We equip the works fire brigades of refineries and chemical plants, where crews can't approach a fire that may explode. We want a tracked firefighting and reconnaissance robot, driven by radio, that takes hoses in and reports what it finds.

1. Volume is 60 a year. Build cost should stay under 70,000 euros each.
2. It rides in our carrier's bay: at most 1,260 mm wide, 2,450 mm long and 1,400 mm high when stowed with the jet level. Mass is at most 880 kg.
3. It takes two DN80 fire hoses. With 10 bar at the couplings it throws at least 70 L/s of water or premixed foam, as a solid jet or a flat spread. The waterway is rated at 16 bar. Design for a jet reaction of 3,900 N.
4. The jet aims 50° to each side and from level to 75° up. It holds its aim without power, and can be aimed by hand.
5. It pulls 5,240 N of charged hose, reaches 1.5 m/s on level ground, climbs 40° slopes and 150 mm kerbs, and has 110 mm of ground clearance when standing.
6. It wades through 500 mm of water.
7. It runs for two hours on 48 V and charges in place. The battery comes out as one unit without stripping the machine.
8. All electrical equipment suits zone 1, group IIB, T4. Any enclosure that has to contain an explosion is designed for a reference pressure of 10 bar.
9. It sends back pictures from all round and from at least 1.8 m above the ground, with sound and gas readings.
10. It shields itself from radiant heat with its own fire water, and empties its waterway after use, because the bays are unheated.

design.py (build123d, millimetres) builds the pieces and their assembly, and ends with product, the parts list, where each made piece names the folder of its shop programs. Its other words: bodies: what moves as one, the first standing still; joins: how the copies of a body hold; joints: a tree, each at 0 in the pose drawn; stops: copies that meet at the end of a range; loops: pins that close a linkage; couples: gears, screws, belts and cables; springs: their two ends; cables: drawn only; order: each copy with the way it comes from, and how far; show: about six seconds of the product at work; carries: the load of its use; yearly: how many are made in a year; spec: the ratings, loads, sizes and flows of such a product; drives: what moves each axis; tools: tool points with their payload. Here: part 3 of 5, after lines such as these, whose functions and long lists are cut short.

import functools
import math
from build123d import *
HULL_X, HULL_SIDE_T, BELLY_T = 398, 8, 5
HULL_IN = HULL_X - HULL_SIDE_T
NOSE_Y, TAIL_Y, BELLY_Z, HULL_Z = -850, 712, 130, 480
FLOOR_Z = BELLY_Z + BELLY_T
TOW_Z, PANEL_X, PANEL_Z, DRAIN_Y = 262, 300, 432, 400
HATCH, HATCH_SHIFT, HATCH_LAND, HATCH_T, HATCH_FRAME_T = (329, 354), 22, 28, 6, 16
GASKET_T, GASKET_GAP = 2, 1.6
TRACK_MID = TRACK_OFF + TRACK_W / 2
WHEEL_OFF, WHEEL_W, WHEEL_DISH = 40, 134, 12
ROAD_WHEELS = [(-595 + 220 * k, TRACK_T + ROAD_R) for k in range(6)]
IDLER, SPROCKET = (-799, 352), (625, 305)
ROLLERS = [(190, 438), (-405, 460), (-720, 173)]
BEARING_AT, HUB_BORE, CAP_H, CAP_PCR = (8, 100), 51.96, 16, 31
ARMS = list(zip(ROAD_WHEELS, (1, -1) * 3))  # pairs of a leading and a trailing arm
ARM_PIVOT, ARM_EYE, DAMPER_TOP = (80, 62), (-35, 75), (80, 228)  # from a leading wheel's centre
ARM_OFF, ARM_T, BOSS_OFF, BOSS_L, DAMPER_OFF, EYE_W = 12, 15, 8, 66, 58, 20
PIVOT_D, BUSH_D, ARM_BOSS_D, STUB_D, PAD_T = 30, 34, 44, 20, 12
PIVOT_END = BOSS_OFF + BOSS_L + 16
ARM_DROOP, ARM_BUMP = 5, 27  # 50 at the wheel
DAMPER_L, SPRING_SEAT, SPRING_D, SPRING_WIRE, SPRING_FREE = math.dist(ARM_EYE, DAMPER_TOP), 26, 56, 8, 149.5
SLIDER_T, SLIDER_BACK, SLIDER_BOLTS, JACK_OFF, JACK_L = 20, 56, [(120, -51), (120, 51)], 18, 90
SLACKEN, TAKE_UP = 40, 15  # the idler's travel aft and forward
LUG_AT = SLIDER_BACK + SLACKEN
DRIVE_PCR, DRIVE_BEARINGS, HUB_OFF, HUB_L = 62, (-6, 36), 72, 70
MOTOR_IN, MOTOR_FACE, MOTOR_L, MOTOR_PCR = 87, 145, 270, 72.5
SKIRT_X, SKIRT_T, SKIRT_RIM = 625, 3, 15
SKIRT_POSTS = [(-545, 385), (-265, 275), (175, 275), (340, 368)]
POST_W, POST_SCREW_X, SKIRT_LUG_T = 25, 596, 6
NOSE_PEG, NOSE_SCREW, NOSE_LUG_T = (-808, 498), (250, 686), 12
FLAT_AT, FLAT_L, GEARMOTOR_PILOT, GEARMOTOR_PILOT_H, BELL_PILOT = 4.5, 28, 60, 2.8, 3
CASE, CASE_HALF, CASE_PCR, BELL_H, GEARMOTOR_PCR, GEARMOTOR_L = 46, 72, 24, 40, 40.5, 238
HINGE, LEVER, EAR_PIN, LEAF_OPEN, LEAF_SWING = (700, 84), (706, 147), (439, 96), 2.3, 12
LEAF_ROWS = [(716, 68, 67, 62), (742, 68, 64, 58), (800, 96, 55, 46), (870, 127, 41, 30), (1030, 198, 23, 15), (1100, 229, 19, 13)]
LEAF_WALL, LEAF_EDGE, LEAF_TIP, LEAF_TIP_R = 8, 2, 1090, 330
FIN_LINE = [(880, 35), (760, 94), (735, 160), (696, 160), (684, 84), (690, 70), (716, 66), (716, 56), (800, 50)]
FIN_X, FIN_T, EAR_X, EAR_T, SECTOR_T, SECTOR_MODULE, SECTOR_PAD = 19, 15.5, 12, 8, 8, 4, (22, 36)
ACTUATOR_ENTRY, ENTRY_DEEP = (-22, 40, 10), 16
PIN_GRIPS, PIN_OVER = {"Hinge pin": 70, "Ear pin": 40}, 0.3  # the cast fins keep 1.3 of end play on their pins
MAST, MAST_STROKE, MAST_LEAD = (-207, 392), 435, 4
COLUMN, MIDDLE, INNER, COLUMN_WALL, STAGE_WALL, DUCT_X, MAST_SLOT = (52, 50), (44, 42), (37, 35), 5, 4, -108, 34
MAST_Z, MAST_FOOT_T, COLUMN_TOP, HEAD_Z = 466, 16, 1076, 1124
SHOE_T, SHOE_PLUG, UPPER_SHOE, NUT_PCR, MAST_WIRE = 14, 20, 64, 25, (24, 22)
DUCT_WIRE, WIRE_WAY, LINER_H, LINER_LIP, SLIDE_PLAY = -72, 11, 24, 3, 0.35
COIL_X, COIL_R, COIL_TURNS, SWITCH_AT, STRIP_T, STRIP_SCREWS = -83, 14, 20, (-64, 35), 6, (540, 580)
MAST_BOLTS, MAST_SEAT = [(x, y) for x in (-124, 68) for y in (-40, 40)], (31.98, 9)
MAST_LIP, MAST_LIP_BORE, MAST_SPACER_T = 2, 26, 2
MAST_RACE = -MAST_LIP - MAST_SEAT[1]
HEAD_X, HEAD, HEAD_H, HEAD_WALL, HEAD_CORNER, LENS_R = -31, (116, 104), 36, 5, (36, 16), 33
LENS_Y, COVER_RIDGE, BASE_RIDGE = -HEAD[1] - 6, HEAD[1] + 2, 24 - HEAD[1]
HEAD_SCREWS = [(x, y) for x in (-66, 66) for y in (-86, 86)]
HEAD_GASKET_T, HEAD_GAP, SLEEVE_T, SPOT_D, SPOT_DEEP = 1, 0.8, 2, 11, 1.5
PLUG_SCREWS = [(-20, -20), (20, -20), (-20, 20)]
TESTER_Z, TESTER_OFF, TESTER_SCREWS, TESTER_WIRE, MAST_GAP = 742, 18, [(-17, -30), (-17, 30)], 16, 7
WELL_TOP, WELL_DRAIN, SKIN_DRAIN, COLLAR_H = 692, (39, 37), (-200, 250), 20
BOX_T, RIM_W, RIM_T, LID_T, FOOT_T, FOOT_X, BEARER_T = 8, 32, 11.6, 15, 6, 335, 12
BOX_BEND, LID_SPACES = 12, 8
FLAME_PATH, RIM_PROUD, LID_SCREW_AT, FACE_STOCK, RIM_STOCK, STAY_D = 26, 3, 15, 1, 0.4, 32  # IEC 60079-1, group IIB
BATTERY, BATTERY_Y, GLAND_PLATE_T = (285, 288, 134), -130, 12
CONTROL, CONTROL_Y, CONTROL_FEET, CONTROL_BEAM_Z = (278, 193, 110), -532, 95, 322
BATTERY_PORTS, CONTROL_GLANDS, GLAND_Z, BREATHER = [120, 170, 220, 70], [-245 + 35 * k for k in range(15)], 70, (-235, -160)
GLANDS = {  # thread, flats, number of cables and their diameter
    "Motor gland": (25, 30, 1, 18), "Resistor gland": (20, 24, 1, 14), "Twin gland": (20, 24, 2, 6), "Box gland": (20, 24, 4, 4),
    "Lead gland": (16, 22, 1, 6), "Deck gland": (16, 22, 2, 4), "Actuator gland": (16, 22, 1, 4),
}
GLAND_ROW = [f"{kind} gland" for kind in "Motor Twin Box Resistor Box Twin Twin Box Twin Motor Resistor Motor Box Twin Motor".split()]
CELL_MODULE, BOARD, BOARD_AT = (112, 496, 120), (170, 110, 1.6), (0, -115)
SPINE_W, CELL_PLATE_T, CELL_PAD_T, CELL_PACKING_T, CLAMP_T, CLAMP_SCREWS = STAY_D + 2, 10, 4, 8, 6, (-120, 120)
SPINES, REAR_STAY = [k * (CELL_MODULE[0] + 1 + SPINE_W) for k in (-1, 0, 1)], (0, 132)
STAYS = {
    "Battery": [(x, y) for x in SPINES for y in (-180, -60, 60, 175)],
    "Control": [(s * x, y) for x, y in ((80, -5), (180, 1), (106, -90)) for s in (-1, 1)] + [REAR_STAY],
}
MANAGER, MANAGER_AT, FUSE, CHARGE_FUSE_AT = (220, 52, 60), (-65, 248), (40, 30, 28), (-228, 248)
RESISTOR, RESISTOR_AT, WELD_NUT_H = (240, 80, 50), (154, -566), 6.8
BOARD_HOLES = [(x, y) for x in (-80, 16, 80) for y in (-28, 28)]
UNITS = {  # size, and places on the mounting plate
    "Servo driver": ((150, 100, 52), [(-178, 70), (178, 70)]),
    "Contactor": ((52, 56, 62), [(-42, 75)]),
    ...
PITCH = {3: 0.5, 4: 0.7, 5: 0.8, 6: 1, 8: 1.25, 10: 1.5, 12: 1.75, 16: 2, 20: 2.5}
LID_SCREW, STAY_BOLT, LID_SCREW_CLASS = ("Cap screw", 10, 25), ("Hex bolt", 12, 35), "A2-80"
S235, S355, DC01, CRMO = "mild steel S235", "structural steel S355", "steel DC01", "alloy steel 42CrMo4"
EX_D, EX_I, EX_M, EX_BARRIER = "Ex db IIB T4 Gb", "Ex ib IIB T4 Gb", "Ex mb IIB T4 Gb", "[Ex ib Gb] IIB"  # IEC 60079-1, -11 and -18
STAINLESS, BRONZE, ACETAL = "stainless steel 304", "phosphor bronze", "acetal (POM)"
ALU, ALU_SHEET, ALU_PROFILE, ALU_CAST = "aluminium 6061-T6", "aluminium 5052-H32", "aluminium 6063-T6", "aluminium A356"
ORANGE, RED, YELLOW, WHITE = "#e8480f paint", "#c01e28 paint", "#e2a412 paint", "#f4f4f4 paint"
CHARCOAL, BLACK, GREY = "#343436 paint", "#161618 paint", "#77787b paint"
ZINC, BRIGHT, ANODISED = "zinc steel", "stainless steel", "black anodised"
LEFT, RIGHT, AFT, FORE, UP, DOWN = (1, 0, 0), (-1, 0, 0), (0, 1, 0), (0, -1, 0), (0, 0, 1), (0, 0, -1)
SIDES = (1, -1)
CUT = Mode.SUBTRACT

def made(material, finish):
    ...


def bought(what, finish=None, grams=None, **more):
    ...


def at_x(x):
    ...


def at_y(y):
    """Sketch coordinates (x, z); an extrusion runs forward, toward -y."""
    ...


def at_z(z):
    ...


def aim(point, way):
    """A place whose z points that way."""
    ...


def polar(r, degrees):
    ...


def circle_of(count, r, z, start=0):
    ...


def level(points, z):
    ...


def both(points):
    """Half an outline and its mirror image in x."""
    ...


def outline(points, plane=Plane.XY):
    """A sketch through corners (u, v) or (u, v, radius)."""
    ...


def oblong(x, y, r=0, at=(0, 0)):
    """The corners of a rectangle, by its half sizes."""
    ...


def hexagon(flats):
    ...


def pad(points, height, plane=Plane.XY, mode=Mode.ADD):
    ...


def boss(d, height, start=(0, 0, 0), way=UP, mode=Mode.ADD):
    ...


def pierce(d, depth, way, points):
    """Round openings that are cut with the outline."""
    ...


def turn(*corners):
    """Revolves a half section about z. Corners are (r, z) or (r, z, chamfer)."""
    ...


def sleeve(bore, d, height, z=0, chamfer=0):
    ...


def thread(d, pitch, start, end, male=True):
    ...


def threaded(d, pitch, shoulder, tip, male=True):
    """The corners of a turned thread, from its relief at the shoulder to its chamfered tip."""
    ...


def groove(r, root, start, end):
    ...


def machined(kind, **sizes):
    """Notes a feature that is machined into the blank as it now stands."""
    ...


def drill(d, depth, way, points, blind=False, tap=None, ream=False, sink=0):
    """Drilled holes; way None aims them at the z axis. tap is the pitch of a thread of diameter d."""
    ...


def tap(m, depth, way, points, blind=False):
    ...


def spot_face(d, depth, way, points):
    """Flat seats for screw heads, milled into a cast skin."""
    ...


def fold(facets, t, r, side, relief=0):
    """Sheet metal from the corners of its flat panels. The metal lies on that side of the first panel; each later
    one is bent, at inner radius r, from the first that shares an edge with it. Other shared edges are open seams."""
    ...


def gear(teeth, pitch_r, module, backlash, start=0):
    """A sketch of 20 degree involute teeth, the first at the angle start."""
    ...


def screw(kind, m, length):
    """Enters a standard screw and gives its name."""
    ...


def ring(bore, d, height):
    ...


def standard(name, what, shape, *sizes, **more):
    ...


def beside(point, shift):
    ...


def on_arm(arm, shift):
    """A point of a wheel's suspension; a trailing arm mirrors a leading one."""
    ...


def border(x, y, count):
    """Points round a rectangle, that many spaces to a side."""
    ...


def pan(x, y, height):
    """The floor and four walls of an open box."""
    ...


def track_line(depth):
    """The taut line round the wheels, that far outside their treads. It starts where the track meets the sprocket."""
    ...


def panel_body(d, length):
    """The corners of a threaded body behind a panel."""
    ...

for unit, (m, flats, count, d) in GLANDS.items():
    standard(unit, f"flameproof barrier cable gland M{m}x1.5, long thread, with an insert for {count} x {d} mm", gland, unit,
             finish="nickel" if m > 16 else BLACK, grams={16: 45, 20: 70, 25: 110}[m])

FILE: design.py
def leaf_form(inset, low):
    """The duckbill's body, half round at the muzzle and a flat fan at the lip, that far under its outer face."""
    return Solid.make_loft([outline(both([(w - inset, low), (w - inset, crown - inset, r - inset - 2)]), at_y(s)).outer_wire()
                            for s, w, crown, r in LEAF_ROWS])


@made(ALU_CAST, YELLOW)
def make_deflector_leaf():
    root, side = LEAF_ROWS[0][:2]
    with BuildPart() as p:
        add(leaf_form(0, LEAF_EDGE))
        pad(both([(side + 1, LEAF_EDGE), (side + 1, SECTOR_PAD[1])]), -SECTOR_PAD[0], at_y(root + 1))
        for x in (FIN_X, -FIN_X - FIN_T):
            pad(FIN_LINE, FIN_T, at_x(x))
        add(leaf_form(LEAF_WALL, LEAF_EDGE - 6), mode=CUT)
        extrude(Face(Wire([Edge.make_three_point_arc(*[beside((0, LEAF_TIP - LEAF_TIP_R), polar(LEAF_TIP_R, a)) for a in (30, 90, 150)]),
                           *Wire.make_polygon([beside((0, LEAF_TIP - LEAF_TIP_R), polar(r * LEAF_TIP_R, a))
                                               for r, a in ((1, 150), (2, 135), (2, 45), (1, 30))], close=False).edges()])), 80, dir=UP, mode=CUT)
        drill(10, 2 * (FIN_X + FIN_T), LEFT, [(-FIN_X - FIN_T, *c) for c in (HINGE, LEVER)], ream=True)
    return p.part


SECTOR_TEETH = 2 * HINGE[1] // SECTOR_MODULE


def sector(phase):
    """Teeth about a leaf's hinge, which is the origin."""
    with BuildPart() as p:
        pad([(-33, -92), (33, -92), (39, -76), (39, -48, 4), (-28, -52, 8)], SECTOR_T)
        extrude(gear(SECTOR_TEETH, HINGE[1], SECTOR_MODULE, 0.4, -90 + phase * 360 / SECTOR_TEETH), SECTOR_T, dir=UP, mode=Mode.INTERSECT)
    return p.part


@made(ALU, YELLOW)
def make_upper_sector():
    return sector(0)


@made(ALU, YELLOW)
def make_lower_sector():
    return sector(0.5)


def shoulder_screw(grip):
    with BuildPart() as p:
        turn((0, -7), (8, -7, 1), (8, 0), (4.98, 0), (4.98, grip + PIN_OVER, 0.3), *threaded(8, 1.25, grip + PIN_OVER, grip + 13), (0, grip + 13))
        pad(hexagon(5), 4, at_z(-7), CUT)
    return p.part


for unit, grip in PIN_GRIPS.items():
    standard(unit, f"shoulder screw ISO 7379 10 x {grip}, M8", shoulder_screw, grip, finish=BRIGHT, material=STAINLESS)

ACTUATOR = f"flameproof linear actuator 24 V 40 W, {EX_D}, 2000 N, 4 mm/s, 50 stroke, self-locking, with potentiometer and end switches inside"
LEVER_PIN = beside(HINGE, tuple(Vector(LEVER[0] - HINGE[0], LEVER[1] - HINGE[1]).rotate(Axis.Z, LEAF_OPEN)))


@bought(ACTUATOR, BLACK, 2000)
def make_actuator():
    with BuildPart() as p:
        turn((0, 6), (11, 6), (11, 22), (17, 24), (17, 72), (15, 72), (15, 218, 1), (11.05, 218), (11.05, 90), (0, 90))
        boss(24, 2 * EAR_X - 1, (0.5 - EAR_X, 0, 0), LEFT)
        pad([(18, -10, 4), (84, -14, 6), (84, 66, 6), (10, 70), (10, 30), (18, 24)], 44, at_x(-22))
        boss(52, 112, (0, 46, 62))
        add(Solid.make_cone(26, 17, 22, Plane((0, 46, 174))))
        boss(50, 28, (0, 76, 30), AFT)
        pierce(10, 2 * EAR_X, LEFT, [(-EAR_X, 0, 0)])
        drill(16, ENTRY_DEEP, LEFT, [ACTUATOR_ENTRY], tap=1.5)  # for its cable gland
    return p.part


@bought(ACTUATOR, BLACK, 250)
def make_actuator_rod():
    with BuildPart() as p:
        boss(22, 150, way=DOWN)
        boss(24, 2 * FIN_X - 1, (0.5 - FIN_X, 0, 0), LEFT)
        pierce(10, 2 * FIN_X, LEFT, [(-FIN_X, 0, 0)])
    return p.part


@bought(f"intrinsically safe infrared camera 1080p 12 V 2 W, {EX_I}, IP68, on a 104 pipe clip", BLACK, 260)
def make_barrel_camera():
    with BuildPart() as p:
        sleeve(104, 109, 20)
        boss(12, 16, (0, 53, 10), AFT)
        boss(42, 36, (0, 87, -14))
        boss(26, 2, (0, 87, 20), mode=CUT)
    return p.part


# ---------------------------------------------------------------- Mast

def open_section(size, wall, *duct):
    """A C-section whose slot faces forward."""
    (x, y), u, v = size, size[0] - wall, size[1] - wall
    return [(MAST_SLOT, -y), (x, -y, 3), (x, y, 3), *(duct or [(-x, y, 3), (-x, -y, 3)]), (-MAST_SLOT, -y),
            (-MAST_SLOT, -v), (-u, -v, 1), (-u, v, 1), (u, v, 1), (u, -v, 1), (MAST_SLOT, -v)]


DUCT = [(DUCT_X + 22, COLUMN[1], 3), (DUCT_X, COLUMN[1] - 22, 3), (DUCT_X, 22 - COLUMN[1], 3), (DUCT_X + 22, -COLUMN[1], 3)]

MIDDLE_L, INNER_L = COLUMN_TOP + 4 - MAST_Z - SHOE_T, HEAD_Z - HEAD_H - MAST_Z - UPPER_SHOE - SHOE_T


@made(ALU_PROFILE, CHARCOAL)
def make_mast_column():
    x, y = DUCT_X + COLUMN_WALL, COLUMN[1] - COLUMN_WALL
    with BuildPart() as p:
        pad(open_section(COLUMN, COLUMN_WALL, *DUCT), COLUMN_TOP - MAST_Z)
        pad([(-COLUMN[0], y, 2), (x + 20, y, 2), (x, y - 20, 2), (x, 20 - y, 2), (x + 20, -y, 2), (-COLUMN[0], -y, 2)], COLUMN_TOP, mode=CUT)
        drill(4.5, COLUMN_WALL, FORE, [(SWITCH_AT[0], COLUMN[1], z) for z in STRIP_SCREWS], sink=9.2)
    return p.part


@made(ALU, CHARCOAL)
def make_slot_plate():
    """It shuts the column's slot to above the deck. What runs down the mast gathers in this well, and drains overboard."""
    with BuildPart() as p:
        pad(both([(MAST_SLOT, 0), (MAST_SLOT, WELL_TOP - MAST_Z)]), COLUMN_WALL)
    return p.part


@made("foam", "black rubber")
def make_mast_collar():
    """Closed-cell EPDM, squeezed between the column and the deck."""
    x, y = COLUMN[0] + MAST_GAP + 2.5, COLUMN[1] + MAST_GAP + 2.5
    with BuildPart() as p:
        pad([(x, -y), (x, y), (DUCT_X + COLUMN[0] - x, y), (DUCT_X + COLUMN[0] - x, -y)], COLLAR_H)
        pad([*oblong(*COLUMN, 3)[:2], *DUCT], COLLAR_H, mode=CUT)
    return p.part


@bought("hose barb M10 for 8 mm hose, with its clip", "brass", 10)
def make_hose_barb():
    with BuildPart() as p:
        turn((3, -5), (5, -5, 0.5), (5, 5), (4, 5), (4, 15), (4.6, 15), (3.8, 22), (3, 22))
        thread(10, 1.5, 0, -5)
        pad(hexagon(12), 5)
        pierce(6, 5, UP, [(0, 0, 0)])
    return p.part


@bought("hose barb M10 with check valve, opens outward at 1 kPa, for 8 mm hose, with its clip", "brass", 25)
def make_drain_barb():
    """It keeps wading water out of the mast's well."""
    with BuildPart() as p:
        turn((3, -5), (5, -5, 0.5), (5, 18), (4, 18), (4, 28), (4.6, 28), (3.8, 35), (3, 35))
        thread(10, 1.5, 0, -5)
        pad(hexagon(16), 18)
        pierce(6, 18, UP, [(0, 0, 0)])
    return p.part


def shoe_screws(size):
    for s in SIDES:
        drill(4.5, STAGE_WALL, (-s, 0, 0), [(s * size[0], -20, SHOE_PLUG / 2)], sink=9.2)


@made(ALU_PROFILE, ANODISED)
def make_middle_stage():
    with BuildPart() as p:
        pad(open_section(MIDDLE, STAGE_WALL), MIDDLE_L)
        shoe_screws(MIDDLE)
    return p.part


@made(ALU_PROFILE, ANODISED)
def make_inner_stage():
    with BuildPart() as p:
        pad(oblong(*INNER, 3), INNER_L)
        pad(oblong(INNER[0] - STAGE_WALL, INNER[1] - STAGE_WALL, 1), INNER_L, mode=CUT)
        shoe_screws(INNER)
        drill(10, STAGE_WALL, AFT, [(TESTER_WIRE, -INNER[1], TESTER_Z - MAST_Z - UPPER_SHOE - SHOE_T)])
    return p.part


@made(ALU, CHARCOAL)
def make_mast_foot():
    """The lip over its bearing holds the lead screw down when that pulls the stages in."""
    with BuildPart() as p:
        pad(oblong(110, 58, 8, (-28, 0)), -MAST_FOOT_T)
        pierce(MAST_SEAT[0], MAST_FOOT_T, DOWN, [(0, 0, -MAST_LIP)])
        pierce(MAST_LIP_BORE, MAST_LIP, DOWN, [(0, 0, 0)])
        pierce(GEARMOTOR_PILOT, 3, UP, [(0, 0, -MAST_FOOT_T)])
        pad(oblong(6.6, 28, 6.5, (DUCT_WIRE, 43)), -WIRE_WAY, mode=CUT)  # the cables' way under the column's back, potted level once they are in
        drill(9, MAST_FOOT_T, DOWN, level(MAST_BOLTS, 0))
        drill(10, MAST_FOOT_T, DOWN, [(*WELL_DRAIN, 0)], tap=PITCH[10], sink=16)
        tap(4, 10, UP, circle_of(4, GEARMOTOR_PCR, -MAST_FOOT_T), blind=True)
        pad(oblong(50.5, 4, 3.9, (-11.5, 32)), -3, mode=CUT)  # it drains the cable duct into the well, under the wall between them
    return p.part


@made(STAINLESS, BRIGHT)
def make_mast_spacer():
    """It lies on the motor's pilot and carries the bearing's outer ring, which keeps 0.2 of end play under the lip."""
    with BuildPart() as p:
        boss(31.6, MAST_SPACER_T)
        pierce(MAST_LIP_BORE, MAST_SPACER_T, UP, [(0, 0, 0)])
    return p.part


def shoe(guide, stage, nut_way, lowest=False):
    """The foot of a stage: it slides in the section round it, and holds the stage's lead nut. The lowest has a magnet and a drain hole."""
    top, plug = SHOE_T + SHOE_PLUG, [half - STAGE_WALL - 0.15 for half in stage]
    with BuildPart() as p:
        pad(oblong(guide[0] - SLIDE_PLAY, guide[1] - SLIDE_PLAY, 4), SHOE_T)
        pad(oblong(*plug, 3), top)
        pierce(40.1, top, UP, [(0, 0, 0)])
        tap(4, 13, nut_way, circle_of(2, NUT_PCR, *((top, 0) if nut_way == DOWN else (0, 90))), blind=True)
        for s in SIDES:
            tap(4, 10, (-s, 0, 0), [(s * plug[0], -20, SHOE_T + SHOE_PLUG / 2)], blind=True)
        if lowest:
            drill(7.9, 5.5, LEFT, [(SLIDE_PLAY - guide[0], SWITCH_AT[1], SHOE_T / 2)], blind=True)
            drill(8, top, DOWN, [(*beside(WELL_DRAIN, (-6, -6)), top)])
    return p.part


@made(ACETAL, "black plastic")
def make_lower_shoe():
    return shoe([half - COLUMN_WALL for half in COLUMN], MIDDLE, DOWN, lowest=True)


@made(ACETAL, "black plastic")
def make_upper_shoe():
    return shoe([half - STAGE_WALL for half in MIDDLE], INNER, UP)


def liner(lip, guide, stage, cable_way=False):
    """The slide in a section's mouth."""
    with BuildPart() as p:
        pad(lip, LINER_LIP)
        pad(oblong(guide[0] - 0.1, guide[1] - 0.1, 1.5), -LINER_H)
        pad(oblong(stage[0] + SLIDE_PLAY, stage[1] + SLIDE_PLAY, 3.3), 40, at_z(-35), CUT)
        pad(oblong(MAST_SLOT - 2, 30, at=(0, -40)), 40, at_z(-35), CUT)
        if cable_way:
            pierce(2 * COIL_R + 10, LINER_LIP, UP, [(COIL_X, 0, 0)])
    return p.part


@made("phenolic laminate", "black plastic")
def make_column_liner():
    return liner([*oblong(*COLUMN, 3)[:2], *DUCT], [half - COLUMN_WALL for half in COLUMN], MIDDLE, cable_way=True)


@made("phenolic laminate", "black plastic")
def make_stage_liner():
    return liner(oblong(*MIDDLE, 3), [half - STAGE_WALL for half in MIDDLE], INNER)


# Heights count from the top of the mast's foot, the upper nut's from the underside of its shoe. The outer screw is splined to the inner one.
LEAD_SCREW = "two-stage telescopic lead screw Tr16x4 and Tr30x4, self-locking, 2 x 435 stroke"
NUT_TOP = SHOE_T + SHOE_PLUG


@bought(LEAD_SCREW, "steel", 750)
def make_inner_screw():
    stop, journal, end = NUT_TOP + MAST_STROKE, MAST_RACE - 2.3, -MAST_FOOT_T - 24
    with BuildPart() as p:
        turn((0, end), (5.98, end, 0.5), (5.98, journal), (7.5, journal), *groove(7.5, 7.15, MAST_RACE - 1.1, MAST_RACE),
             (7.5, -MAST_LIP), (9.5, -MAST_LIP), (9.5, 3), (8, 3), (8, stop), (10, stop), (10, stop + 12), (0, stop + 12))
        pad(oblong(3, 6, at=(FLAT_AT + 3, 0)), journal - end, at_z(end), CUT)
    return p.part


@bought(LEAD_SCREW, "bronze", 380)
def make_lower_nut():
    with BuildPart() as p:
        turn((8.05, 4), (20, 4, 1), (20, NUT_TOP), (17.1, NUT_TOP), (17.1, NUT_TOP - 0.1), (10.5, NUT_TOP - 0.1), (10.5, NUT_TOP), (8.05, NUT_TOP))
        pad([(30, -8, 4), (30, 8, 4), (12, 20), (-12, 20), (-30, 8, 4), (-30, -8, 4), (-12, -20), (12, -20)], 9, at_z(NUT_TOP))
        pierce(34.2, 5.1, UP, [(0, 0, NUT_TOP)])
        pierce(30.1, 9, UP, [(0, 0, NUT_TOP)])
        pierce(4.5, 9, UP, circle_of(2, NUT_PCR, NUT_TOP))
    return p.part


@bought(LEAD_SCREW, "steel", 1300)
def make_outer_screw():
    stop = UPPER_SHOE + NUT_TOP + MAST_STROKE
    with BuildPart() as p:
        turn((10.05, NUT_TOP + 1), (11, NUT_TOP), (17, NUT_TOP), (17, NUT_TOP + 5), (15, NUT_TOP + 5), (15, stop), (18, stop), (18, stop + 8), (10.05, stop + 8))
    return p.part


@bought(LEAD_SCREW, "bronze", 260)
def make_upper_nut():
    with BuildPart() as p:
        boss(40, NUT_TOP)
        pad([(30, -8, 4), (30, 8, 4), (12, 21), (-12, 21), (-30, 8, 4), (-30, -8, 4), (-12, -21), (12, -21)], -6)
        pierce(30.1, NUT_TOP + 6, UP, [(0, 0, -6)])
        pierce(4.5, 6, DOWN, circle_of(2, NUT_PCR, 0))
    return p.part


@bought("magnetic end switch 12 V, potted reed contact, simple apparatus for an Ex ib circuit", "black plastic", 15)
def make_end_switch():
    with BuildPart() as p:
        pad(oblong(8, 16, 2), 9)
    return p.part


@made(ALU, "aluminium")
def make_switch_strip():
    """It carries both end switches, and is drawn out of the duct upward."""
    with BuildPart() as p:
        pad(both([(9.5, 1), (9.5, STRIP_SCREWS[-1] + 20)]), STRIP_T)
        tap(4, STRIP_T, UP, [(0, z, 0) for z in STRIP_SCREWS])
    return p.part


@bought("self-adhesive terminal block for Ex ib circuits, eight ways, 12 V", "blue plastic", 20)
def make_head_terminals():
    with BuildPart() as p:
        pad(oblong(20, 8, 1), 14)
    return p.part


@bought("neodymium disc magnet 8 x 5", "nickel", 2)
def make_switch_magnet():
    with BuildPart() as p:
        boss(7.99, 5)
    return p.part


@made(ALU, ANODISED)
def make_stage_plug():
    with BuildPart() as p:
        pad(oblong(INNER[0] - STAGE_WALL - 0.1, INNER[1] - STAGE_WALL - 0.1, 2), -10)
        drill(10, 10, DOWN, [(*MAST_WIRE, 0)])
        tap(5, 10, DOWN, level(PLUG_SCREWS, 0))
    return p.part


def head_form(inset):
    """Half of the head, from its parting face up: a drafted box with its corners cut."""
    (x, y), top, (run, drop) = [half - inset for half in HEAD], HEAD_H - inset, HEAD_CORNER
    form = Solid.extrude_taper(outline(oblong(x, y, 4)), (0, 0, top), 2)
    for i, j in oblong(1, 1):
        form = form.split(Plane((i * x, j * y, top - drop), z_dir=(i / run, j / run, 1 / drop)), Keep.BOTTOM)
    return form


def head_skin(ridge_end):
    """The box, with the ridge over the camera."""
    rows = [outline(both([(x, LENS_Y + d), (x, ridge_end - d)]), at_z(z)).outer_wire() for x, z, d in ((43, 0, 0), (42, 20, 0.7), (20, HEAD_H + 5, 1.5))]
    return head_form(0) + Solid.make_loft(rows, True)


def head_half(ridge_end):
    add(head_skin(ridge_end))
    hollow = head_form(HEAD_WALL)
    add(hollow.fillet(3, [e for e in hollow.edges() if e.center().Z > HEAD_H - HEAD_WALL - 0.1]), mode=CUT)
    pad(both([(24, HEAD_H - HEAD_WALL - 3), (16, HEAD_H, 4)]), ridge_end + HEAD[1] - 20, at_y(ridge_end - 11), CUT)
    for x, y in HEAD_SCREWS:
        add(Solid.make_cone(7, 8.2, HEAD_H - 2, Plane((x, y, 0))))
    boss(2 * LENS_R - 10, 30, (0, LENS_Y, 0), AFT, CUT)


@made(ALU_CAST, CHARCOAL)
def make_head_cover():
    with BuildPart() as p:
        head_half(COVER_RIDGE)
        tap(5, 12, UP, level(HEAD_SCREWS, 0), blind=True)
    return p.part


HEAD_PROBES, BASE_SCREWS = [(-48, -66), (48, -66)], [(HEAD_X - x, y) for x, y in PLUG_SCREWS]


@made(ALU_CAST, CHARCOAL)
def make_head_base():
    with BuildPart() as p:
        head_half(BASE_RIDGE)
        drill(5.5, HEAD_H, DOWN, level(HEAD_SCREWS, HEAD_H))
        drill(5.5, HEAD_WALL, DOWN, level(BASE_SCREWS, HEAD_H))
        drill(10, HEAD_WALL, DOWN, [(HEAD_X - MAST_WIRE[0], MAST_WIRE[1], HEAD_H)])
        drill(16.5, HEAD_WALL, DOWN, [(HEAD_X - COIL_X, 0, HEAD_H)])
        tap(8, HEAD_WALL, DOWN, level(HEAD_PROBES, HEAD_H))
        spot_face(SPOT_D, SPOT_DEEP, DOWN, level(HEAD_SCREWS, HEAD_H))
        spot_face(SPOT_D, SPOT_DEEP, UP, level(BASE_SCREWS, HEAD_H - HEAD_WALL))
    return p.part


@made("rubber EPDM", "black rubber")
def make_head_gasket():
    """It runs round the parting face and under the four screw bosses, and ends against the camera's sleeve."""
    with BuildPart() as p:
        pad(oblong(*HEAD, 4), HEAD_GASKET_T)
        pad(both([(43, LENS_Y), (43, 0)]), HEAD_GASKET_T)
        pad(oblong(HEAD[0] - 8, HEAD[1] - 8, 3), HEAD_GASKET_T, mode=CUT)
        for x, y in HEAD_SCREWS:
            pad(oblong(7, 12, 3, (x, y + math.copysign(5, y))), HEAD_GASKET_T)
        pad(oblong(LENS_R - 5.2, 20, at=(0, LENS_Y)), HEAD_GASKET_T, mode=CUT)
        pierce(5.5, HEAD_GASKET_T, UP, level(HEAD_SCREWS, 0))
    return p.part


CAMERA_R = LENS_R - 4.5 - SLEEVE_T
standard("Camera sleeve", "rubber sealing sleeve 51.8 x 57 x 11", ring, 2 * CAMERA_R - 1.2, 2 * (CAMERA_R + SLEEVE_T), 11, finish="black rubber", material="rubber EPDM", grams=4)


@bought(f"intrinsically safe twin camera, 1080p infrared and thermal, 12 V 5 W on two separate circuits, {EX_I}, IP68", "#241a2c paint", 480)
def make_mast_camera():
    with BuildPart() as p:
        turn((0, -70), (CAMERA_R, -70, 2), (CAMERA_R, 0), (LENS_R, 0), (LENS_R, 24, 1.5), (LENS_R - 5, 24), (LENS_R - 7, 18), (14, 20.5), (0, 21.5))
    return p.part


def head_probe():
    with BuildPart() as p:
        turn((0, -12), (4, -12), (4, 0), (5, 0), (5, 10, 1), (0, 10))
        thread(8, 1.25, 0, -12)
        pad(hexagon(13), 5)
    return p.part


standard("Microphone", f"intrinsically safe sealed microphone 12 V, {EX_I}, M8 body", head_probe, finish=BRIGHT, grams=15)
standard("Thermometer", f"intrinsically safe infrared thermometer -50 to 350 C, 12 V, CAN, {EX_I}, M8 body", head_probe, finish=BRIGHT, grams=15)


@made(ALU, ANODISED)
def make_tester_block():
    with BuildPart() as p:
        pad(oblong(26, 42, 3), TESTER_OFF)
        tap(5, TESTER_OFF, DOWN, level(TESTER_SCREWS, TESTER_OFF))
        drill(10, TESTER_OFF, DOWN, [(TESTER_WIRE, 0, TESTER_OFF)])
    return p.part


@bought(f"intrinsically safe eight-gas tester 12 V 3 W, {EX_I}, with three M12 probe sockets", BLACK, 900)
def make_gas_tester():
    with BuildPart() as p:
        pad([(-9, -46, 3), (76, -46, 3), (76, 46, 3), (-9, 46, 3)], 40)
        pad(oblong(14, 42, 3, (-12, 0)), 5)
        pierce(5.5, 5, UP, level(TESTER_SCREWS, 0))
        tap(12, 12, FORE, PROBES)
    return p.part


PROBES = [(8 + 24 * k, 46, 22) for k in range(3)]


@bought("sensor probe for gas, humidity or temperature, M12", "chrome", 60)
def make_probe():
    with BuildPart() as p:
        turn((0, -9), (6, -9), (6, 0), (9, 0), (9, 10), (7.5, 12), (7.5, 40), (9, 42), (9, 52), (4, 58), (4, 100, 1), (0, 100))
        thread(12, 1.75, 0, -9)
    return p.part


# ---------------------------------------------------------------- Battery and control enclosures

# Both are flameproof: they hold an ignition of 10 bar, and each is to be tested with water at 15. Stays tie lid and floor together.
# The lids close metal to metal on a flame path, on the rim and on every stay.

def round_box(size, out, r):
    """An outline that far outside an enclosure's walls."""
    return oblong(size[0] + BOX_T + out, size[1] + BOX_T + out, r)


def lid_screws(size):
    return border(*[half + BOX_T + LID_SCREW_AT for half in size[:2]], LID_SPACES)


def rim_top(size):
    return size[2] + RIM_PROUD


ENTRIES = {"Battery": [(x, 25) for x in BATTERY_PORTS], "Control": [(x, GLANDS[piece][0]) for x, piece in zip(CONTROL_GLANDS, GLAND_ROW)]}


def enclosure(size, entries):
    with BuildPart() as p:
        fold(pan(*size), BOX_T, BOX_BEND, DOWN)
        for x, m in entries:
            pierce(m + 2, BOX_T, FORE, [(x, size[1] + BOX_T, GLAND_Z)])
    return p.part


def gland_plate(entries):
    (first, _), (last, _) = min(entries), max(entries)
    with BuildPart() as p:
        pad(oblong((last - first) / 2 + 24, 22, 4, ((last + first) / 2, 0)), GLAND_PLATE_T)
        for x, m in entries:
            drill(m, GLAND_PLATE_T, UP, [(x, 0, 0)], tap=1.5)
    return p.part


def lid_gasket(size):
    """The weather seal, which lies in the lid's rebate outside the flame path."""
    with BuildPart() as p:
        pad(round_box(size, RIM_W, 10), GASKET_T)
        pad(round_box(size, FLAME_PATH + 0.5, 4.5), GASKET_T, mode=CUT)
    return p.part


def flame_face(size, height):
    """Faces the plate's stock off at z = 0."""
    machined("face")
    pad(round_box(size, RIM_W + 1, 0), height, mode=CUT)


def rim(size):
    with BuildPart() as p:
        pad(round_box(size, RIM_W, 10), RIM_T + RIM_STOCK, at_z(-RIM_T))
        pad(round_box(size, 0.1, 2), RIM_T + RIM_STOCK, at_z(-RIM_T), CUT)  # the walls are sprung to it before their corners are welded
        flame_face(size, RIM_STOCK)
        tap(10, RIM_T, UP, level(lid_screws(size), -RIM_T))
    return p.part


def lid(size, stays):
    with BuildPart() as p:
        pad(round_box(size, RIM_W, 10), LID_T + FACE_STOCK, at_z(-FACE_STOCK))
        flame_face(size, -FACE_STOCK)
        extrude(outline(round_box(size, RIM_W + 1, 0)) - outline(round_box(size, FLAME_PATH, 4)), GASKET_GAP, dir=UP, mode=CUT)
        drill(11, LID_T, DOWN, level(lid_screws(size), LID_T))
        drill(13, LID_T, DOWN, level(stays, LID_T))
        drill(20, LID_T, DOWN, [(*BREATHER, LID_T)], tap=1.5)
    return p.part


def stay(length):
    """A post that ties the lid to the floor. Its foot is bevelled for the weld, and its top is ground level with the rim."""
    with BuildPart() as p:
        turn((0, -length), (STAY_D / 2, -length, 4), (STAY_D / 2, RIM_STOCK, RIM_STOCK + 0.3), (0, RIM_STOCK))
        machined("face")
        boss(STAY_D, RIM_STOCK, mode=CUT)
        tap(12, 22, DOWN, [(0, 0, 0)], blind=True)
    return p.part


@made(S355, GREY)
def make_battery_box():
    return enclosure(BATTERY, ENTRIES["Battery"])


@made(S355, GREY)
def make_battery_rim():
    return rim(BATTERY)


@made(ALU, GREY)
def make_battery_lid():
    return lid(BATTERY, STAYS["Battery"])


@made(S355, GREY)
def make_battery_stay():
    return stay(rim_top(BATTERY) - CELL_PLATE_T)


@made(S355, GREY)
def make_control_box():
    return enclosure(CONTROL, ENTRIES["Control"])


@made(S355, GREY)
def make_control_rim():
    return rim(CONTROL)


@made(ALU, GREY)
def make_control_lid():
    return lid(CONTROL, STAYS["Control"])


@made(S355, GREY)
def make_control_stay():
    return stay(rim_top(CONTROL))


@made(S235, GREY)
def make_battery_gland_plate():
    return gland_plate(ENTRIES["Battery"])


@made(S235, GREY)
def make_control_gland_plate():
    return gland_plate(ENTRIES["Control"])


@bought("flameproof breather M20x1.5 with sintered flame arrester", BRIGHT, 70)
def make_breather():
    with BuildPart() as p:
        turn(*panel_body(20, 14), (0, 0))
        pad(hexagon(27), 10)
    return p.part


@made("rubber EPDM", "black rubber")
def make_battery_gasket():
    return lid_gasket(BATTERY)


@made("rubber EPDM", "black rubber")
def make_control_gasket():
    return lid_gasket(CONTROL)


CELL_SEAT = [size / 2 + 0.5 for size in CELL_MODULE[:2]]
CELLS_Y = CELL_SEAT[1] + CELL_PACKING_T - BATTERY[1]
CLAMPS = SPINES[::2]
MODULE_PLACES = [(x + s * (CELL_SEAT[0] + SPINE_W / 2), CELLS_Y) for x in CLAMPS for s in SIDES]


@made(S235, GREY)
def make_cell_frame():
    """A comb. Its spines part the modules and carry the stays; they are welded to the floor along both sides, with fillets of 4.
    Its back carries the management unit and the charging fuse."""
    x, y, root, half = BATTERY[0] - BOX_BEND, BATTERY[1] - BOX_BEND, CELLS_Y + CELL_SEAT[1], SPINE_W / 2
    spines = [c for u in SPINES for c in ((u - half, root, 6), (u - half, -y, 5), (u + half, -y, 5), (u + half, root, 6))]
    with BuildPart() as p:
        pad([*spines, *both([(x, root, 5), (x, y, 5)])], CELL_PLATE_T)
        tap(8, CELL_PLATE_T, UP, [(u, v, 0) for u in CLAMPS for v in CLAMP_SCREWS])
        tap(4, CELL_PLATE_T, UP, level(unit_screws(MANAGER, MANAGER_AT) + unit_screws(FUSE, CHARGE_FUSE_AT), 0))
    return p.part


@made(S235, GREY)
def make_cell_clamp():
    """It holds two modules down, and drops over the middle stays of the row between them."""
    with BuildPart() as p:
        pad(oblong(SPINE_W / 2 + 20, CLAMP_SCREWS[-1] + 35, 5), CLAMP_T)
        pierce(9, CLAMP_T, UP, [(0, y, 0) for y in CLAMP_SCREWS])
        pierce(STAY_D + 4, CLAMP_T, UP, [(0, y, 0) for _, y in STAYS["Battery"][1:3]])
    return p.part


@made("rubber EPDM", "black rubber")
def make_cell_pad():
    """A module stands on it by its edges, clear of the floor and of the frame's welds."""
    x, y = (size / 2 - 6 for size in CELL_MODULE[:2])
    with BuildPart() as p:
        pad(oblong(x, y, 6), CELL_PAD_T)
        pad(oblong(x - 25, y - 25, 6), CELL_PAD_T, mode=CUT)
    return p.part


@made("rubber EPDM", "black rubber")
def make_cell_packing():
    """It keeps the modules off the front and side walls."""
    with BuildPart() as p:
        pad(oblong(CELL_MODULE[1] / 2, 15, 3), CELL_PACKING_T)
    return p.part


@made(S235, GREY)
def make_box_foot():
    with BuildPart() as p:
        pad(oblong(FOOT_X + 22, 22, 6), FOOT_T)
        pierce(11, FOOT_T, UP, [(s * FOOT_X, 0, 0) for s in SIDES])
    return p.part


MOUNT_H, PLATE_T, SPACER_H = 22, 6, 10


@bought("anti-vibration bobbin 40 x 22, M10 stud and M10 socket", "black rubber", 85)
def make_box_mount():
    with BuildPart() as p:
        turn((0, -12), (5, -12, 0.6), (5, 0), (20, 0), (20, 3), (17, 11), (20, MOUNT_H - 3), (20, MOUNT_H), (0, MOUNT_H))
        thread(10, 1.5, 0, -12)
        tap(10, 13, DOWN, [(0, 0, MOUNT_H)])
    return p.part


def unit_screws(size, at=(0, 0)):
    return [(at[0] + s * (size[0] / 2 + 6), at[1]) for s in SIDES]


@made(S355, GREY)
def make_mounting_plate():
    """It drops over the stays and is plug-welded to the floor, which it doubles."""
    with BuildPart() as p:
        pad(oblong(CONTROL[0] - BOX_BEND, CONTROL[1] - BOX_BEND, 6), PLATE_T)
        pierce(20, PLATE_T, UP, [(x, y, 0) for x in (-210, -150, -50, 50, 150, 210) for y in (-135, -55, 55, 135)])
        pierce(STAY_D + 2, PLATE_T, UP, level(STAYS["Control"], 0))
        tap(4, PLATE_T, DOWN, level([c for size, places in UNITS.values() for at in places for c in unit_screws(size, at)], PLATE_T))
        tap(3, PLATE_T, DOWN, level([beside(BOARD_AT, h) for h in BOARD_HOLES], PLATE_T))
    return p.part


def electric_unit(size):
    """A cased unit with two screw ears and a terminal ledge along its back."""
    x, y, z = size
    with BuildPart() as p:
        pad(oblong(x / 2, y / 2, 3), z)
        pad(oblong(x / 2 + 12, min(y / 2 - 4, 20), 3), 3.5)
        pad(oblong(x / 2 - 8, 6, at=(0, y / 2)), -z / 3, at_z(z), CUT)
        pierce(4.5, 3.5, UP, level(unit_screws(size), 0))
    return p.part


for unit, rating, finish, grams in (
        ("Servo driver", "brushless servo driver 48 V, 80 A rated, 200 A peak, CAN, with brake chopper", "aluminium", 1300),
        ("Contactor", "sealed contactor 48 V 400 A with precharge, coil 24 V 4 W", "black plastic", 430),
        ("Main fuse", "bolt-down fuse 400 A 58 V in its holder", "black plastic", 110),
        ("Attitude sensor", "attitude and heading sensor 12 V, CAN", "red plastic", 60),
        ("Branch fuse", "bolt-down fuse 20 A 58 V in its holder", "black plastic", 50),
        ("Converter 24V", "fused DC converter 48 V to 24 V 20 A", "aluminium", 600),
        ("Converter 12V", "fused DC converter 48 V to 12 V 10 A", "aluminium", 520),
        ("Data radio", f"data radio 433 MHz, 12 V 5 W, antenna port {EX_BARRIER}", "blue paint", 160),
        ("Safety barrier", f"isolating intrinsic-safety barrier 12 V, {EX_BARRIER}, eight channels: six for sensors, 0.3 A each, and two for contacts", "blue plastic", 320),
        ("Camera barrier", f"isolating intrinsic-safety barrier 12 V, {EX_BARRIER}, eight channels for supply and video, 0.3 A each", "blue plastic", 380),
        ("Video transmitter", f"eight-input video transmitter 350 MHz with a sound channel, 12 V 20 W, antenna port {EX_BARRIER}", BLACK, 450)):
    standard(unit, rating, electric_unit, UNITS[unit][0], finish=finish, grams=grams)
standard("Charge fuse", "bolt-down fuse 50 A 58 V in its holder", electric_unit, FUSE, finish="black plastic", grams=50)


@bought(f"encapsulated braking resistor 0.75 ohm with thermal cut-out, {EX_M}, 1 kW on a heat sink and 4.2 kW for 30 s", "aluminium", 2300)
def make_brake_resistor():
    """It lies on the hull's floor, which cools it. Its ears rest on weld nuts."""
    x, y, z = RESISTOR
    with BuildPart() as p:
        pad(oblong(x / 2 - 4, y / 2, 3), z)
        pad(oblong(x / 2 + 16, 20, 3), 4, at_z(WELD_NUT_H))
        pierce(9, 4, UP, level(unit_screws(RESISTOR), WELD_NUT_H))
    return p.part


@bought("weld nut M8, 18 x 30", CHARCOAL, 26, material=S235)
def make_weld_nut():
    with BuildPart() as p:
        pad(oblong(9, 15, 2), WELD_NUT_H)
        tap(8, WELD_NUT_H, UP, [(0, 0, 0)])
    return p.part


@made("FR4", "green plastic")
def make_controller_board():
    with BuildPart() as p:
        pad(oblong(BOARD[0] / 2, BOARD[1] / 2), BOARD[2])
        pierce(3.2, BOARD[2], UP, level(BOARD_HOLES, 0))
    return p.part


@bought("hexagon spacer M3 x 10, male and female", "brass", 2)
def make_board_spacer():
    with BuildPart() as p:
        pad(hexagon(5.5), SPACER_H)
        boss(3, 4.5, way=DOWN)
        thread(3, 0.5, 0, -4.5)
        tap(3, 7, DOWN, [(0, 0, SPACER_H)])
    return p.part


@bought("ternary lithium module 48 V 50 Ah with cell protection and thermistors", "blue plastic", 14000)
def make_cell_module():
    x, y, z = CELL_MODULE
    with BuildPart() as p:
        pad(oblong(x / 2, y / 2, 6), z - 8)
        for s in SIDES:
            boss(18, 8, (s * 40, y / 2 - 20, z - 8))
    return p.part


@bought("battery management unit 13S 48 V 400 A with fuse, protection switch, switched charging port and thermistor inputs", "aluminium", 900)
def make_battery_manager():
    return electric_unit(MANAGER)


# ---------------------------------------------------------------- Putting it together

PLACES, BODIES, JOINS = {}, {"frame": []}, []
JOINTS, LOOPS, COUPLES, SPRINGS, STOPS, DRIVES = [], [], [], [], [], []
HERE, FLIP = Location(), Rot(180, 0, 0)


class Bench:
    """A sub-assembly. Pieces are put on it in their order; places and ways are in its own coordinates."""

    def __init__(self, name, body="frame", base=HERE, steps=None):
        self.name, self.body, self.base, self.steps = name, body, base, [] if steps is None else steps

    def at(self, base=HERE, body=None):
        """The same sub-assembly, seen from another place."""
        return Bench(self.name, body or self.body, self.base * base, self.steps)

    def point(self, p=(0, 0, 0)):
        return [round(v, 4) for v in (self.base * Pos(*p)).position]

    def way(self, way=UP):
        return [round(v, 7) for v in (self.base * Pos(*way)).position - self.base.position]

    def copy(self, piece, place=HERE, body=None):
        PLACES.setdefault(piece, []).append(self.base * place)
        BODIES.setdefault(body or self.body, []).append(f"{piece}-{len(PLACES[piece])}")
        return BODIES[body or self.body][-1]

    def step(self, names, way, travel):
        self.steps.append({"put": names, "from": self.way(way), "travel": travel})

    def put(self, piece, *places, way=None, travel=60, body=None, in_place=None, **joins):
        """Puts a copy at each place. It comes from that way, or else along its own z; joins name what it is joined to."""
        names, lots = [], {}
        for place in places or [HERE]:
            names.append(self.copy(piece, place, body))
            lots.setdefault(way or tuple(Bench("", base=place).way()), []).append(names[-1])
            JOINS.extend([names[-1], other, how] for how, others in joins.items() for other in ([others] if isinstance(others, str) else others))
        for lot_way, lot in lots.items():
            if in_place:
                self.steps.append({"put": lot, "in_place": in_place})
            else:
                self.step(lot, lot_way, travel)
        return names[0] if len(names) == 1 else names

    def reach(self, piece, place, *path):
        """Puts a copy that comes round corners; path leads from its place outward."""
        self.steps.append({"put": [self.copy(piece, place)], "path": [self.way(move) for move in path]})

    def screws(self, kind, m, length, points, way=UP, travel=None):
        """way None: they point at the z axis."""
        return self.put(screw(kind, m, length), *[aim(p, way or (p[0], p[1], 0)) for p in points], travel=travel or length + 2)

    def bearing(self, name, z, inner, outer, way=UP, travel=60):
        rings = self.copy(f"{name} inner", Pos(0, 0, z), inner), self.copy(f"{name} outer", Pos(0, 0, z), outer)
        self.step(list(rings), way, travel)
        return rings

    def fit(self, group, way=UP, travel=100, path=None):
        move = {"path": path} if path else {"from": self.way(way), "travel": travel}
        self.steps += [{"group": group.name, "steps": group.steps}, {"put": [f"@{group.name}"], **move}]

    def joint(self, moves, on, kind="hinge", axis=UP, at=(0, 0, 0), name=None, **more):
        JOINTS.append({"name": name or moves, "type": kind, "on": on, "moves": moves, "at": self.point(at), "axis": self.way(axis), **more})


def pressed(*pairs):
    JOINS.extend([a, b, "press"] for a, b in pairs)


def outboard(side, point, off=0):
    """A place on the hull's side, with z pointing outward."""
    return aim((side * (HULL_X + off), *point), (side, 0, 0))


def upright(side, point, off, t, way=1):
    """The place of a flat piece of thickness t that is drawn in (y, z) and lies off the hull's side; way -1 turns it end for end."""
    return aim((side * (HULL_X + off + t / 2) - way * t / 2, *point), (way, 0, 0))


def between(a, b, x=0):
    """A place at (y, z) = a whose z points to b."""
    return Plane((x, *a), x_dir=LEFT, z_dir=(0, b[0] - a[0], b[1] - a[1])).location


robot = Bench("robot")
HAND = {1: "left", -1: "right"}

# The hull is MIG welded watertight in a jig. Pipe threads and whatever is screwed through the hull are set with sealant,
# and every other screw that has no locknut with thread locker.
belly = robot.put("Belly")
hull_sides = {s: robot.put(f"{HAND[s].capitalize()} side", upright(s, (0, 0), -HULL_SIDE_T, HULL_SIDE_T), way=(s, 0, 0), weld=belly) for s in SIDES}
robot.put("Hatch frame", Pos(0, BATTERY_Y, FLOOR_Z), weld=belly)
robot.put("Weld nut", *[Pos(s * x, y, FLOOR_Z) for x, y in unit_screws(RESISTOR, RESISTOR_AT) for s in SIDES], weld=belly)
robot.put("Tow plate", aim((0, TAIL_Y - BELLY_T, TOW_Z), FORE), weld=belly)
for s in SIDES:
    robot.put("Pivot pad", *[upright(s, (y, 0), -HULL_SIDE_T - PAD_T, PAD_T) for y, _ in ROAD_WHEELS[::2]], way=UP, travel=450, weld=[hull_sides[s], belly])
    robot.put("Approach pad", upright(s, (0, 0), -HULL_SIDE_T - PAD_T, PAD_T), way=(-s, 0, 0), weld=[hull_sides[s], belly])
    robot.put("Pivot pin", *[outboard(s, on_arm(a, ARM_PIVOT)) for a in ARMS], weld=hull_sides[s])
    robot.put("Damper stud", *[outboard(s, on_arm(a, DAMPER_TOP)) for a in ARMS], weld=hull_sides[s])
    robot.put("Roller axle", *[outboard(s, r) for r in ROLLERS[:2]], weld=hull_sides[s])
    robot.put("Approach axle", outboard(s, ROLLERS[2]), weld=hull_sides[s])
    robot.put("Tension lug", aim((s * (HULL_X + JACK_OFF), IDLER[0] + LUG_AT, IDLER[1]), AFT), way=(s, 0, 0), weld=hull_sides[s])
    robot.put("Slider pad", upright(s, IDLER, -HULL_SIDE_T - 15, 15), way=(-s, 0, 0), weld=hull_sides[s])
    robot.put("Skirt post", *[outboard(s, c) for c in SKIRT_POSTS], weld=hull_sides[s])
robot.put("Control bearer", *[Pos(0, CONTROL_Y + s * CONTROL_FEET, CONTROL_BEAM_Z) for s in SIDES], travel=300, weld=hull_sides.values())
robot.put("End deck", Pos(0, NOSE_Y + BELLY_T, HULL_Z), Pos(0, TAIL_Y - BELLY_T, HULL_Z) * Rot(0, 0, 180), weld=[belly, *hull_sides.values()])
for s in SIDES:  # their heads are the pegs for the nose's hooks
    robot.screws("Cap screw", 8, 8, [(s * HULL_IN, *NOSE_PEG)], (-s, 0, 0))
robot.put("Drain valve", aim((0, DRAIN_Y, BELLY_Z), DOWN))
towing_eye = robot.put("Towing eye", aim((0, TAIL_Y, TOW_Z), AFT))

def hang_arm(side, centre, way, name):
    """A swing arm with its spring and damper. The strut leans over the pivot, so that its lever grows with the wheel's."""
    pivot, eye, top = (on_arm((centre, way), shift) for shift in (ARM_PIVOT, ARM_EYE, DAMPER_TOP))
    out, x = (side, 0, 0), side * (HULL_X + DAMPER_OFF)
    arm = Bench(name, name)
    plate = arm.put("Swing arm", upright(side, centre, ARM_OFF, ARM_T, way))
    hub = arm.put("Arm boss", outboard(side, pivot, BOSS_OFF), weld=plate)
    arm.put("Wheel axle", outboard(side, centre, ARM_OFF + ARM_T), weld=plate)
    arm.put("Damper pin", outboard(side, eye, ARM_OFF + ARM_T), weld=plate)
    arm.put("Arm bush", outboard(side, pivot, BOSS_OFF), way=(-side, 0, 0), travel=80, press=hub)
    robot.fit(arm, out)
    robot.put("Thrust washer", outboard(side, pivot, BOSS_OFF + BOSS_L + 0.6))
    robot.put("Axle nut", outboard(side, pivot, BOSS_OFF + BOSS_L + 3.6))
    robot.put("Grease nipple", outboard(side, pivot, PIVOT_END))
    strut, tube, rod = Bench(f"{name} strut", base=between(eye, top, x)), f"{name} damper", f"{name} rod"
    strut.step([strut.copy("Damper body", Pos(0, 0, DAMPER_L), tube), strut.copy("Damper rod", body=rod)], UP, 60)
    spring = strut.put("Suspension spring", Pos(0, 0, SPRING_SEAT), travel=200)
    strut.put("Spring nut", Pos(0, 0, DAMPER_L - SPRING_SEAT), body=tube)
    robot.fit(strut, out)
    robot.put("Damper nut", outboard(side, top, DAMPER_OFF + EYE_W / 2 + 0.2))
    robot.put("Damper nut", outboard(side, eye, DAMPER_OFF + EYE_W / 2 + 0.2), body=name)
    robot.joint(name, "frame", axis=RIGHT, at=(x, *pivot), range=[-ARM_DROOP, ARM_BUMP])
    robot.joint(tube, "frame", axis=LEFT, at=(x, *top))
    strut.joint(rod, tube, "slide", at=(0, 0, DAMPER_L / 2), range=[-10, 56])
    LOOPS.append({"between": [rod, name], "at": [x, *eye], "axis": LEFT})
    SPRINGS.append({"copy": spring, "from": [rod, strut.point((0, 0, SPRING_SEAT))], "to": [tube, strut.point((0, 0, DAMPER_L - SPRING_SEAT))]})


def hang_wheel(piece, side, centre, name, on="frame"):
    hub = Bench(name, name, outboard(side, centre, WHEEL_OFF))
    rim = hub.put(piece)
    inner = hub.bearing("Wheel bearing", BEARING_AT[0], on, name, DOWN)
    hub.put("Bearing spacer", Pos(0, 0, BEARING_AT[0] + 15), body=on, travel=130)
    outer = hub.bearing("Wheel bearing", BEARING_AT[1], on, name)
    pressed((inner[1], rim), (outer[1], rim))
    hub.put("Hub seal", Pos(0, 0, 0.5), way=DOWN, press=rim)
    there = robot.at(hub.base, name)
    there.fit(hub, travel=150)
    there.put("Axle nut", Pos(0, 0, BEARING_AT[1] + 15), body=on)
    there.put("Hub cap", Pos(0, 0, WHEEL_W - WHEEL_DISH))  # set with flange sealant
    there.screws("Button screw", 4, 25, circle_of(3, CAP_PCR, WHEEL_W - WHEEL_DISH + CAP_H, 90))
    there.joint(name, on, axis=(0, 0, side), at=(0, 0, WHEEL_W / 2))
    return name, rim


def build_drive(side):
    name, rotor = f"{HAND[side]} sprocket", f"{HAND[side]} rotor"
    cartridge = Bench(f"{name} cartridge", base=outboard(side, SPROCKET))
    housing = cartridge.put("Bearing housing")
    # The outer bearing is pressed onto the bare shaft. The inner one goes on last, with the shaft's outer end on the anvil.
    axle_set = Bench(f"{name} shaft", name, cartridge.base)
    shaft = axle_set.put("Sprocket shaft")
    outer = axle_set.bearing("Sprocket bearing", DRIVE_BEARINGS[1], name, "frame", DOWN, 170)
    cartridge.fit(axle_set, travel=200)
    inner = cartridge.bearing("Sprocket bearing", DRIVE_BEARINGS[0], name, "frame", DOWN, 130)
    pressed(*[pair for cone, cup in (inner, outer) for pair in ((cone, shaft), (cup, housing))])
    cartridge.put("Shaft seal", Pos(0, 0, DRIVE_BEARINGS[1] + 23), travel=90, press=housing)
    cartridge.put("Shaft nut", Pos(0, 0, DRIVE_BEARINGS[0] - 14), way=DOWN, travel=120, body=name)
    cartridge.put("Reducer key", Pos(15, 0, -66), way=LEFT, body=name, press=shaft)
    cartridge.put("Sprocket key", Pos(19.5, 0, HUB_OFF + HUB_L / 2), way=LEFT, body=name, press=shaft)
    cartridge.put("Hull seal", Pos(0, 0, 1), way=DOWN, travel=130)

    there = robot.at(cartridge.base)
    gearbox = robot.at(Plane((side * HULL_IN, *SPROCKET), x_dir=FORE, z_dir=(side, 0, 0)).location)
    crossing = (side * (HULL_X - MOTOR_IN), *SPROCKET)
    case, output = gearbox.copy("Reducer case"), there.copy("Reducer output", Pos(0, 0, -HULL_SIDE_T), name)
    pinion = robot.copy("Reducer input", aim(crossing, FORE), rotor)
    robot.steps.append({"put": [case, output, pinion], "path": [[-side * 40, 0, 0], [0, -100, 0], [0, 0, 380]]})
    there.fit(cartridge, travel=130)
    there.put("Sealing washer", *[Pos(*c) for c in circle_of(6, DRIVE_PCR, 14)])
    there.screws("Cap screw", 12, 40, circle_of(6, DRIVE_PCR, 15.5))

    wheel = Bench(name, name, cartridge.base)
    hub = wheel.put("Sprocket hub", Pos(0, 0, HUB_OFF))
    first_lug = 90 + side * (track_line(0)[1] - 90)
    teeth = wheel.put("Sprocket", Pos(0, 0, TRACK_MID - 10) * Rot(0, 0, first_lug), weld=hub)
    wheel.put("Sprocket disc", Pos(0, 0, TRACK_MID + 21), Pos(0, 0, TRACK_MID - 21) * FLIP, weld=hub)
    there.fit(wheel)
    there.put("Sprocket washer", Pos(0, 0, HUB_OFF + HUB_L), body=name)
    there.at(body=name).screws("Hex bolt", 16, 35, [(0, 0, HUB_OFF + HUB_L + 8)])
    there.joint(name, "frame", axis=(0, 0, side), at=(0, 0, 25))
    robot.joint(rotor, "frame", axis=AFT, at=crossing)
    COUPLES.append({"follows": rotor, "drive": name, "ratio": 20 * side, "between": [pinion, output], "unit": True})
    return name, teeth


def build_track(side):
    hand, out = HAND[side], (side, 0, 0)
    sprocket, teeth = build_drive(side)
    slider = Bench(f"{hand} tensioner")
    slider.put("Idler axle", outboard(side, IDLER, SLIDER_T), weld=slider.put("Tension slider", upright(side, IDLER, 0, SLIDER_T)))
    robot.fit(slider, out)
    robot.put("Washer M12", *[outboard(side, beside(IDLER, b), SLIDER_T) for b in SLIDER_BOLTS])
    robot.screws("Hex bolt", 12, 45, [(side * (HULL_X + SLIDER_T + 2.5), *beside(IDLER, b)) for b in SLIDER_BOLTS], out)
    jack = Bench(f"{hand} tension screw", base=aim((side * (HULL_X + JACK_OFF), *IDLER), AFT))
    jack.screws("Hex bolt", 20, JACK_L, [(0, 0, SLIDER_BACK + JACK_L)])
    jack.put("Thin nut M20", Pos(0, 0, LUG_AT + 20), way=DOWN)
    robot.fit(jack, AFT, SLACKEN + 21)
    for k, arm in enumerate(ARMS, 1):
        hang_arm(side, *arm, f"{hand} arm {k}")
    wheels = [hang_wheel("Road wheel", side, c, f"{hand} wheel {k}", f"{hand} arm {k}") for k, c in enumerate(ROAD_WHEELS, 1)]
    wheels += [hang_wheel("Roller", side, c, f"{hand} roller {k}") for k, c in enumerate(ROLLERS, 1)]
    wheels.append(hang_wheel("Idler", side, IDLER, f"{hand} idler"))
    # The idler drawn right back slackens the endless track by 60, and its lugs pass the treads one wheel at a time.
    belt = robot.put("Track", upright(side, (0, 0), TRACK_MID, 0), in_place="wound")
    COUPLES.extend({"follows": name, "drive": sprocket, "between": [rim, teeth], "belt": belt} for name, rim in wheels)

    cover = Bench(f"{hand} skirt")
    face = cover.put(f"{hand.capitalize()} skirt", Pos(side * SKIRT_X, 0, 0))
    cover.put("Skirt rim", aim((side * (SKIRT_X - SKIRT_T - SKIRT_RIM / 2), 0, 0), LEFT), way=(-side, 0, 0), weld=face)
    seats = [(side * POST_SCREW_X, y, z + POST_W / 2) for y, z in SKIRT_POSTS]
    cover.put("Skirt lug", *[Pos(*c) * Rot(0, 0, -90 * side) for c in seats], way=(-side, 0, 0), weld=face)
    robot.fit(cover, out)
    robot.screws("Cap screw", 8, 25, [(x, y, z + SKIRT_LUG_T) for x, y, z in seats], travel=300)

    motor = robot.at(aim((side * (HULL_X - MOTOR_IN), SPROCKET[0] - MOTOR_FACE, SPROCKET[1]), AFT))
    pair = [motor.copy("Track motor"), motor.copy("Track motor rotor", Rot(0, 0, 180), f"{hand} rotor")]
    motor.step(pair, DOWN, 70)
    motor.screws("Cap screw", 8, 25, circle_of(4, MOTOR_PCR, -12, 45), DOWN, MOTOR_L + 30)
    DRIVES.append({"joint": sprocket, "by": pair, "rated": 180, "peak": 450, "speed": 900, "brake": True})


for s in SIDES:
    build_track(s)
robot.reach("Drain barb", aim((SKIN_DRAIN[0], TAIL_Y - BELLY_T, SKIN_DRAIN[1]), FORE), (0, -100, 0), (0, 0, 380))


SQUEEZE = (GASKET_T - GASKET_GAP) / 2


def build_box(kind, size, y, z):
    """A welded enclosure that stands at height z. Its own z = 0 is its floor, inside."""
    box = Bench(f"{kind.lower()} enclosure", base=Pos(0, y, z + BOX_T))
    shell = box.put(f"{kind} box")
    box.put(f"{kind} rim", Pos(0, 0, rim_top(size)), weld=shell)
    box.put(f"{kind} gland plate", port(size, 0) * Rot(0, 180, 0), way=AFT, weld=shell)
    stays = [Pos(*c, rim_top(size)) for c in STAYS[kind]]
    if kind == "Control":
        box.put("Box foot", *[Pos(0, s * CONTROL_FEET, -BOX_T - FOOT_T) for s in SIDES], way=DOWN, weld=shell)
        box.put("Control stay", *stays, travel=150, weld=shell)
        box.put("Mounting plate", travel=130, weld=shell)
    else:
        box.put("Battery flange", Pos(0, 0, -BOX_T - HATCH_T), way=DOWN, weld=shell)
        box.put("Battery stay", *stays, travel=150, weld=box.put("Cell frame", travel=150, weld=shell))
    return box


def port(size, x):
    """A place on an enclosure's gland plate, with z pointing out."""
    return aim((x, size[1] + BOX_T + GLAND_PLATE_T, GLAND_Z), AFT)


def close_box(box, kind, size):
    top = box.at(Pos(0, 0, rim_top(size)))
    top.put(f"{kind} gasket", Pos(0, 0, -SQUEEZE))
    top.put(f"{kind} lid")
    top.screws(*LID_SCREW, level(lid_screws(size), LID_T))
    top.put("Washer M12", *[Pos(*c, LID_T) for c in STAYS[kind]])
    top.screws(*STAY_BOLT, level(STAYS[kind], LID_T + 2.5))
    top.put("Breather", Pos(*BREATHER, LID_T))


resistors = [robot.at(Pos(s * RESISTOR_AT[0], RESISTOR_AT[1], FLOOR_Z)) for s in (-1, 1)]
for there in resistors:
    there.put("Brake resistor")
    there.screws("Cap screw", 8, 10, level(unit_screws(RESISTOR), WELD_NUT_H + 4))

# The battery is charged in place. To change it, the robot stands on 100 high planks; the unit is let down through the floor on a
# jack, in the slack of its leads, and unplugged there. Its opening leads to the track and mast motors.
battery = build_box("Battery", BATTERY, BATTERY_Y, FLOOR_Z - GASKET_GAP)
CELL_TOP = CELL_PAD_T + CELL_MODULE[2]
battery.put("Cell pad", *[Pos(*c) for c in MODULE_PLACES], travel=150, glue="Battery box-1")  # pads and packings: contact adhesive, on primer
for at, way in (((BATTERY[0], CELLS_Y), RIGHT), ((-BATTERY[0], CELLS_Y), LEFT), ((0, -BATTERY[1]), AFT)):
    battery.put("Cell packing", aim((*at, CELL_TOP / 2), way), way=UP, travel=150, glue="Battery box-1")
battery.put("Cell module", *[Pos(*c, CELL_PAD_T) for c in MODULE_PLACES], travel=150)
battery.put("Cell clamp", *[Pos(x, 0, CELL_TOP - 8) for x in CLAMPS])
battery.screws("Cap screw", 8, 120, [(x, y, CELL_TOP - 8 + CLAMP_T) for x in CLAMPS for y in CLAMP_SCREWS])
for unit, size, at in (("Battery manager", MANAGER, MANAGER_AT), ("Charge fuse", FUSE, CHARGE_FUSE_AT)):
    battery.put(unit, Pos(*at, CELL_PLATE_T), travel=150)
    battery.screws("Cap screw", 4, 10, level(unit_screws(size, at), CELL_PLATE_T + 3.5), travel=150)
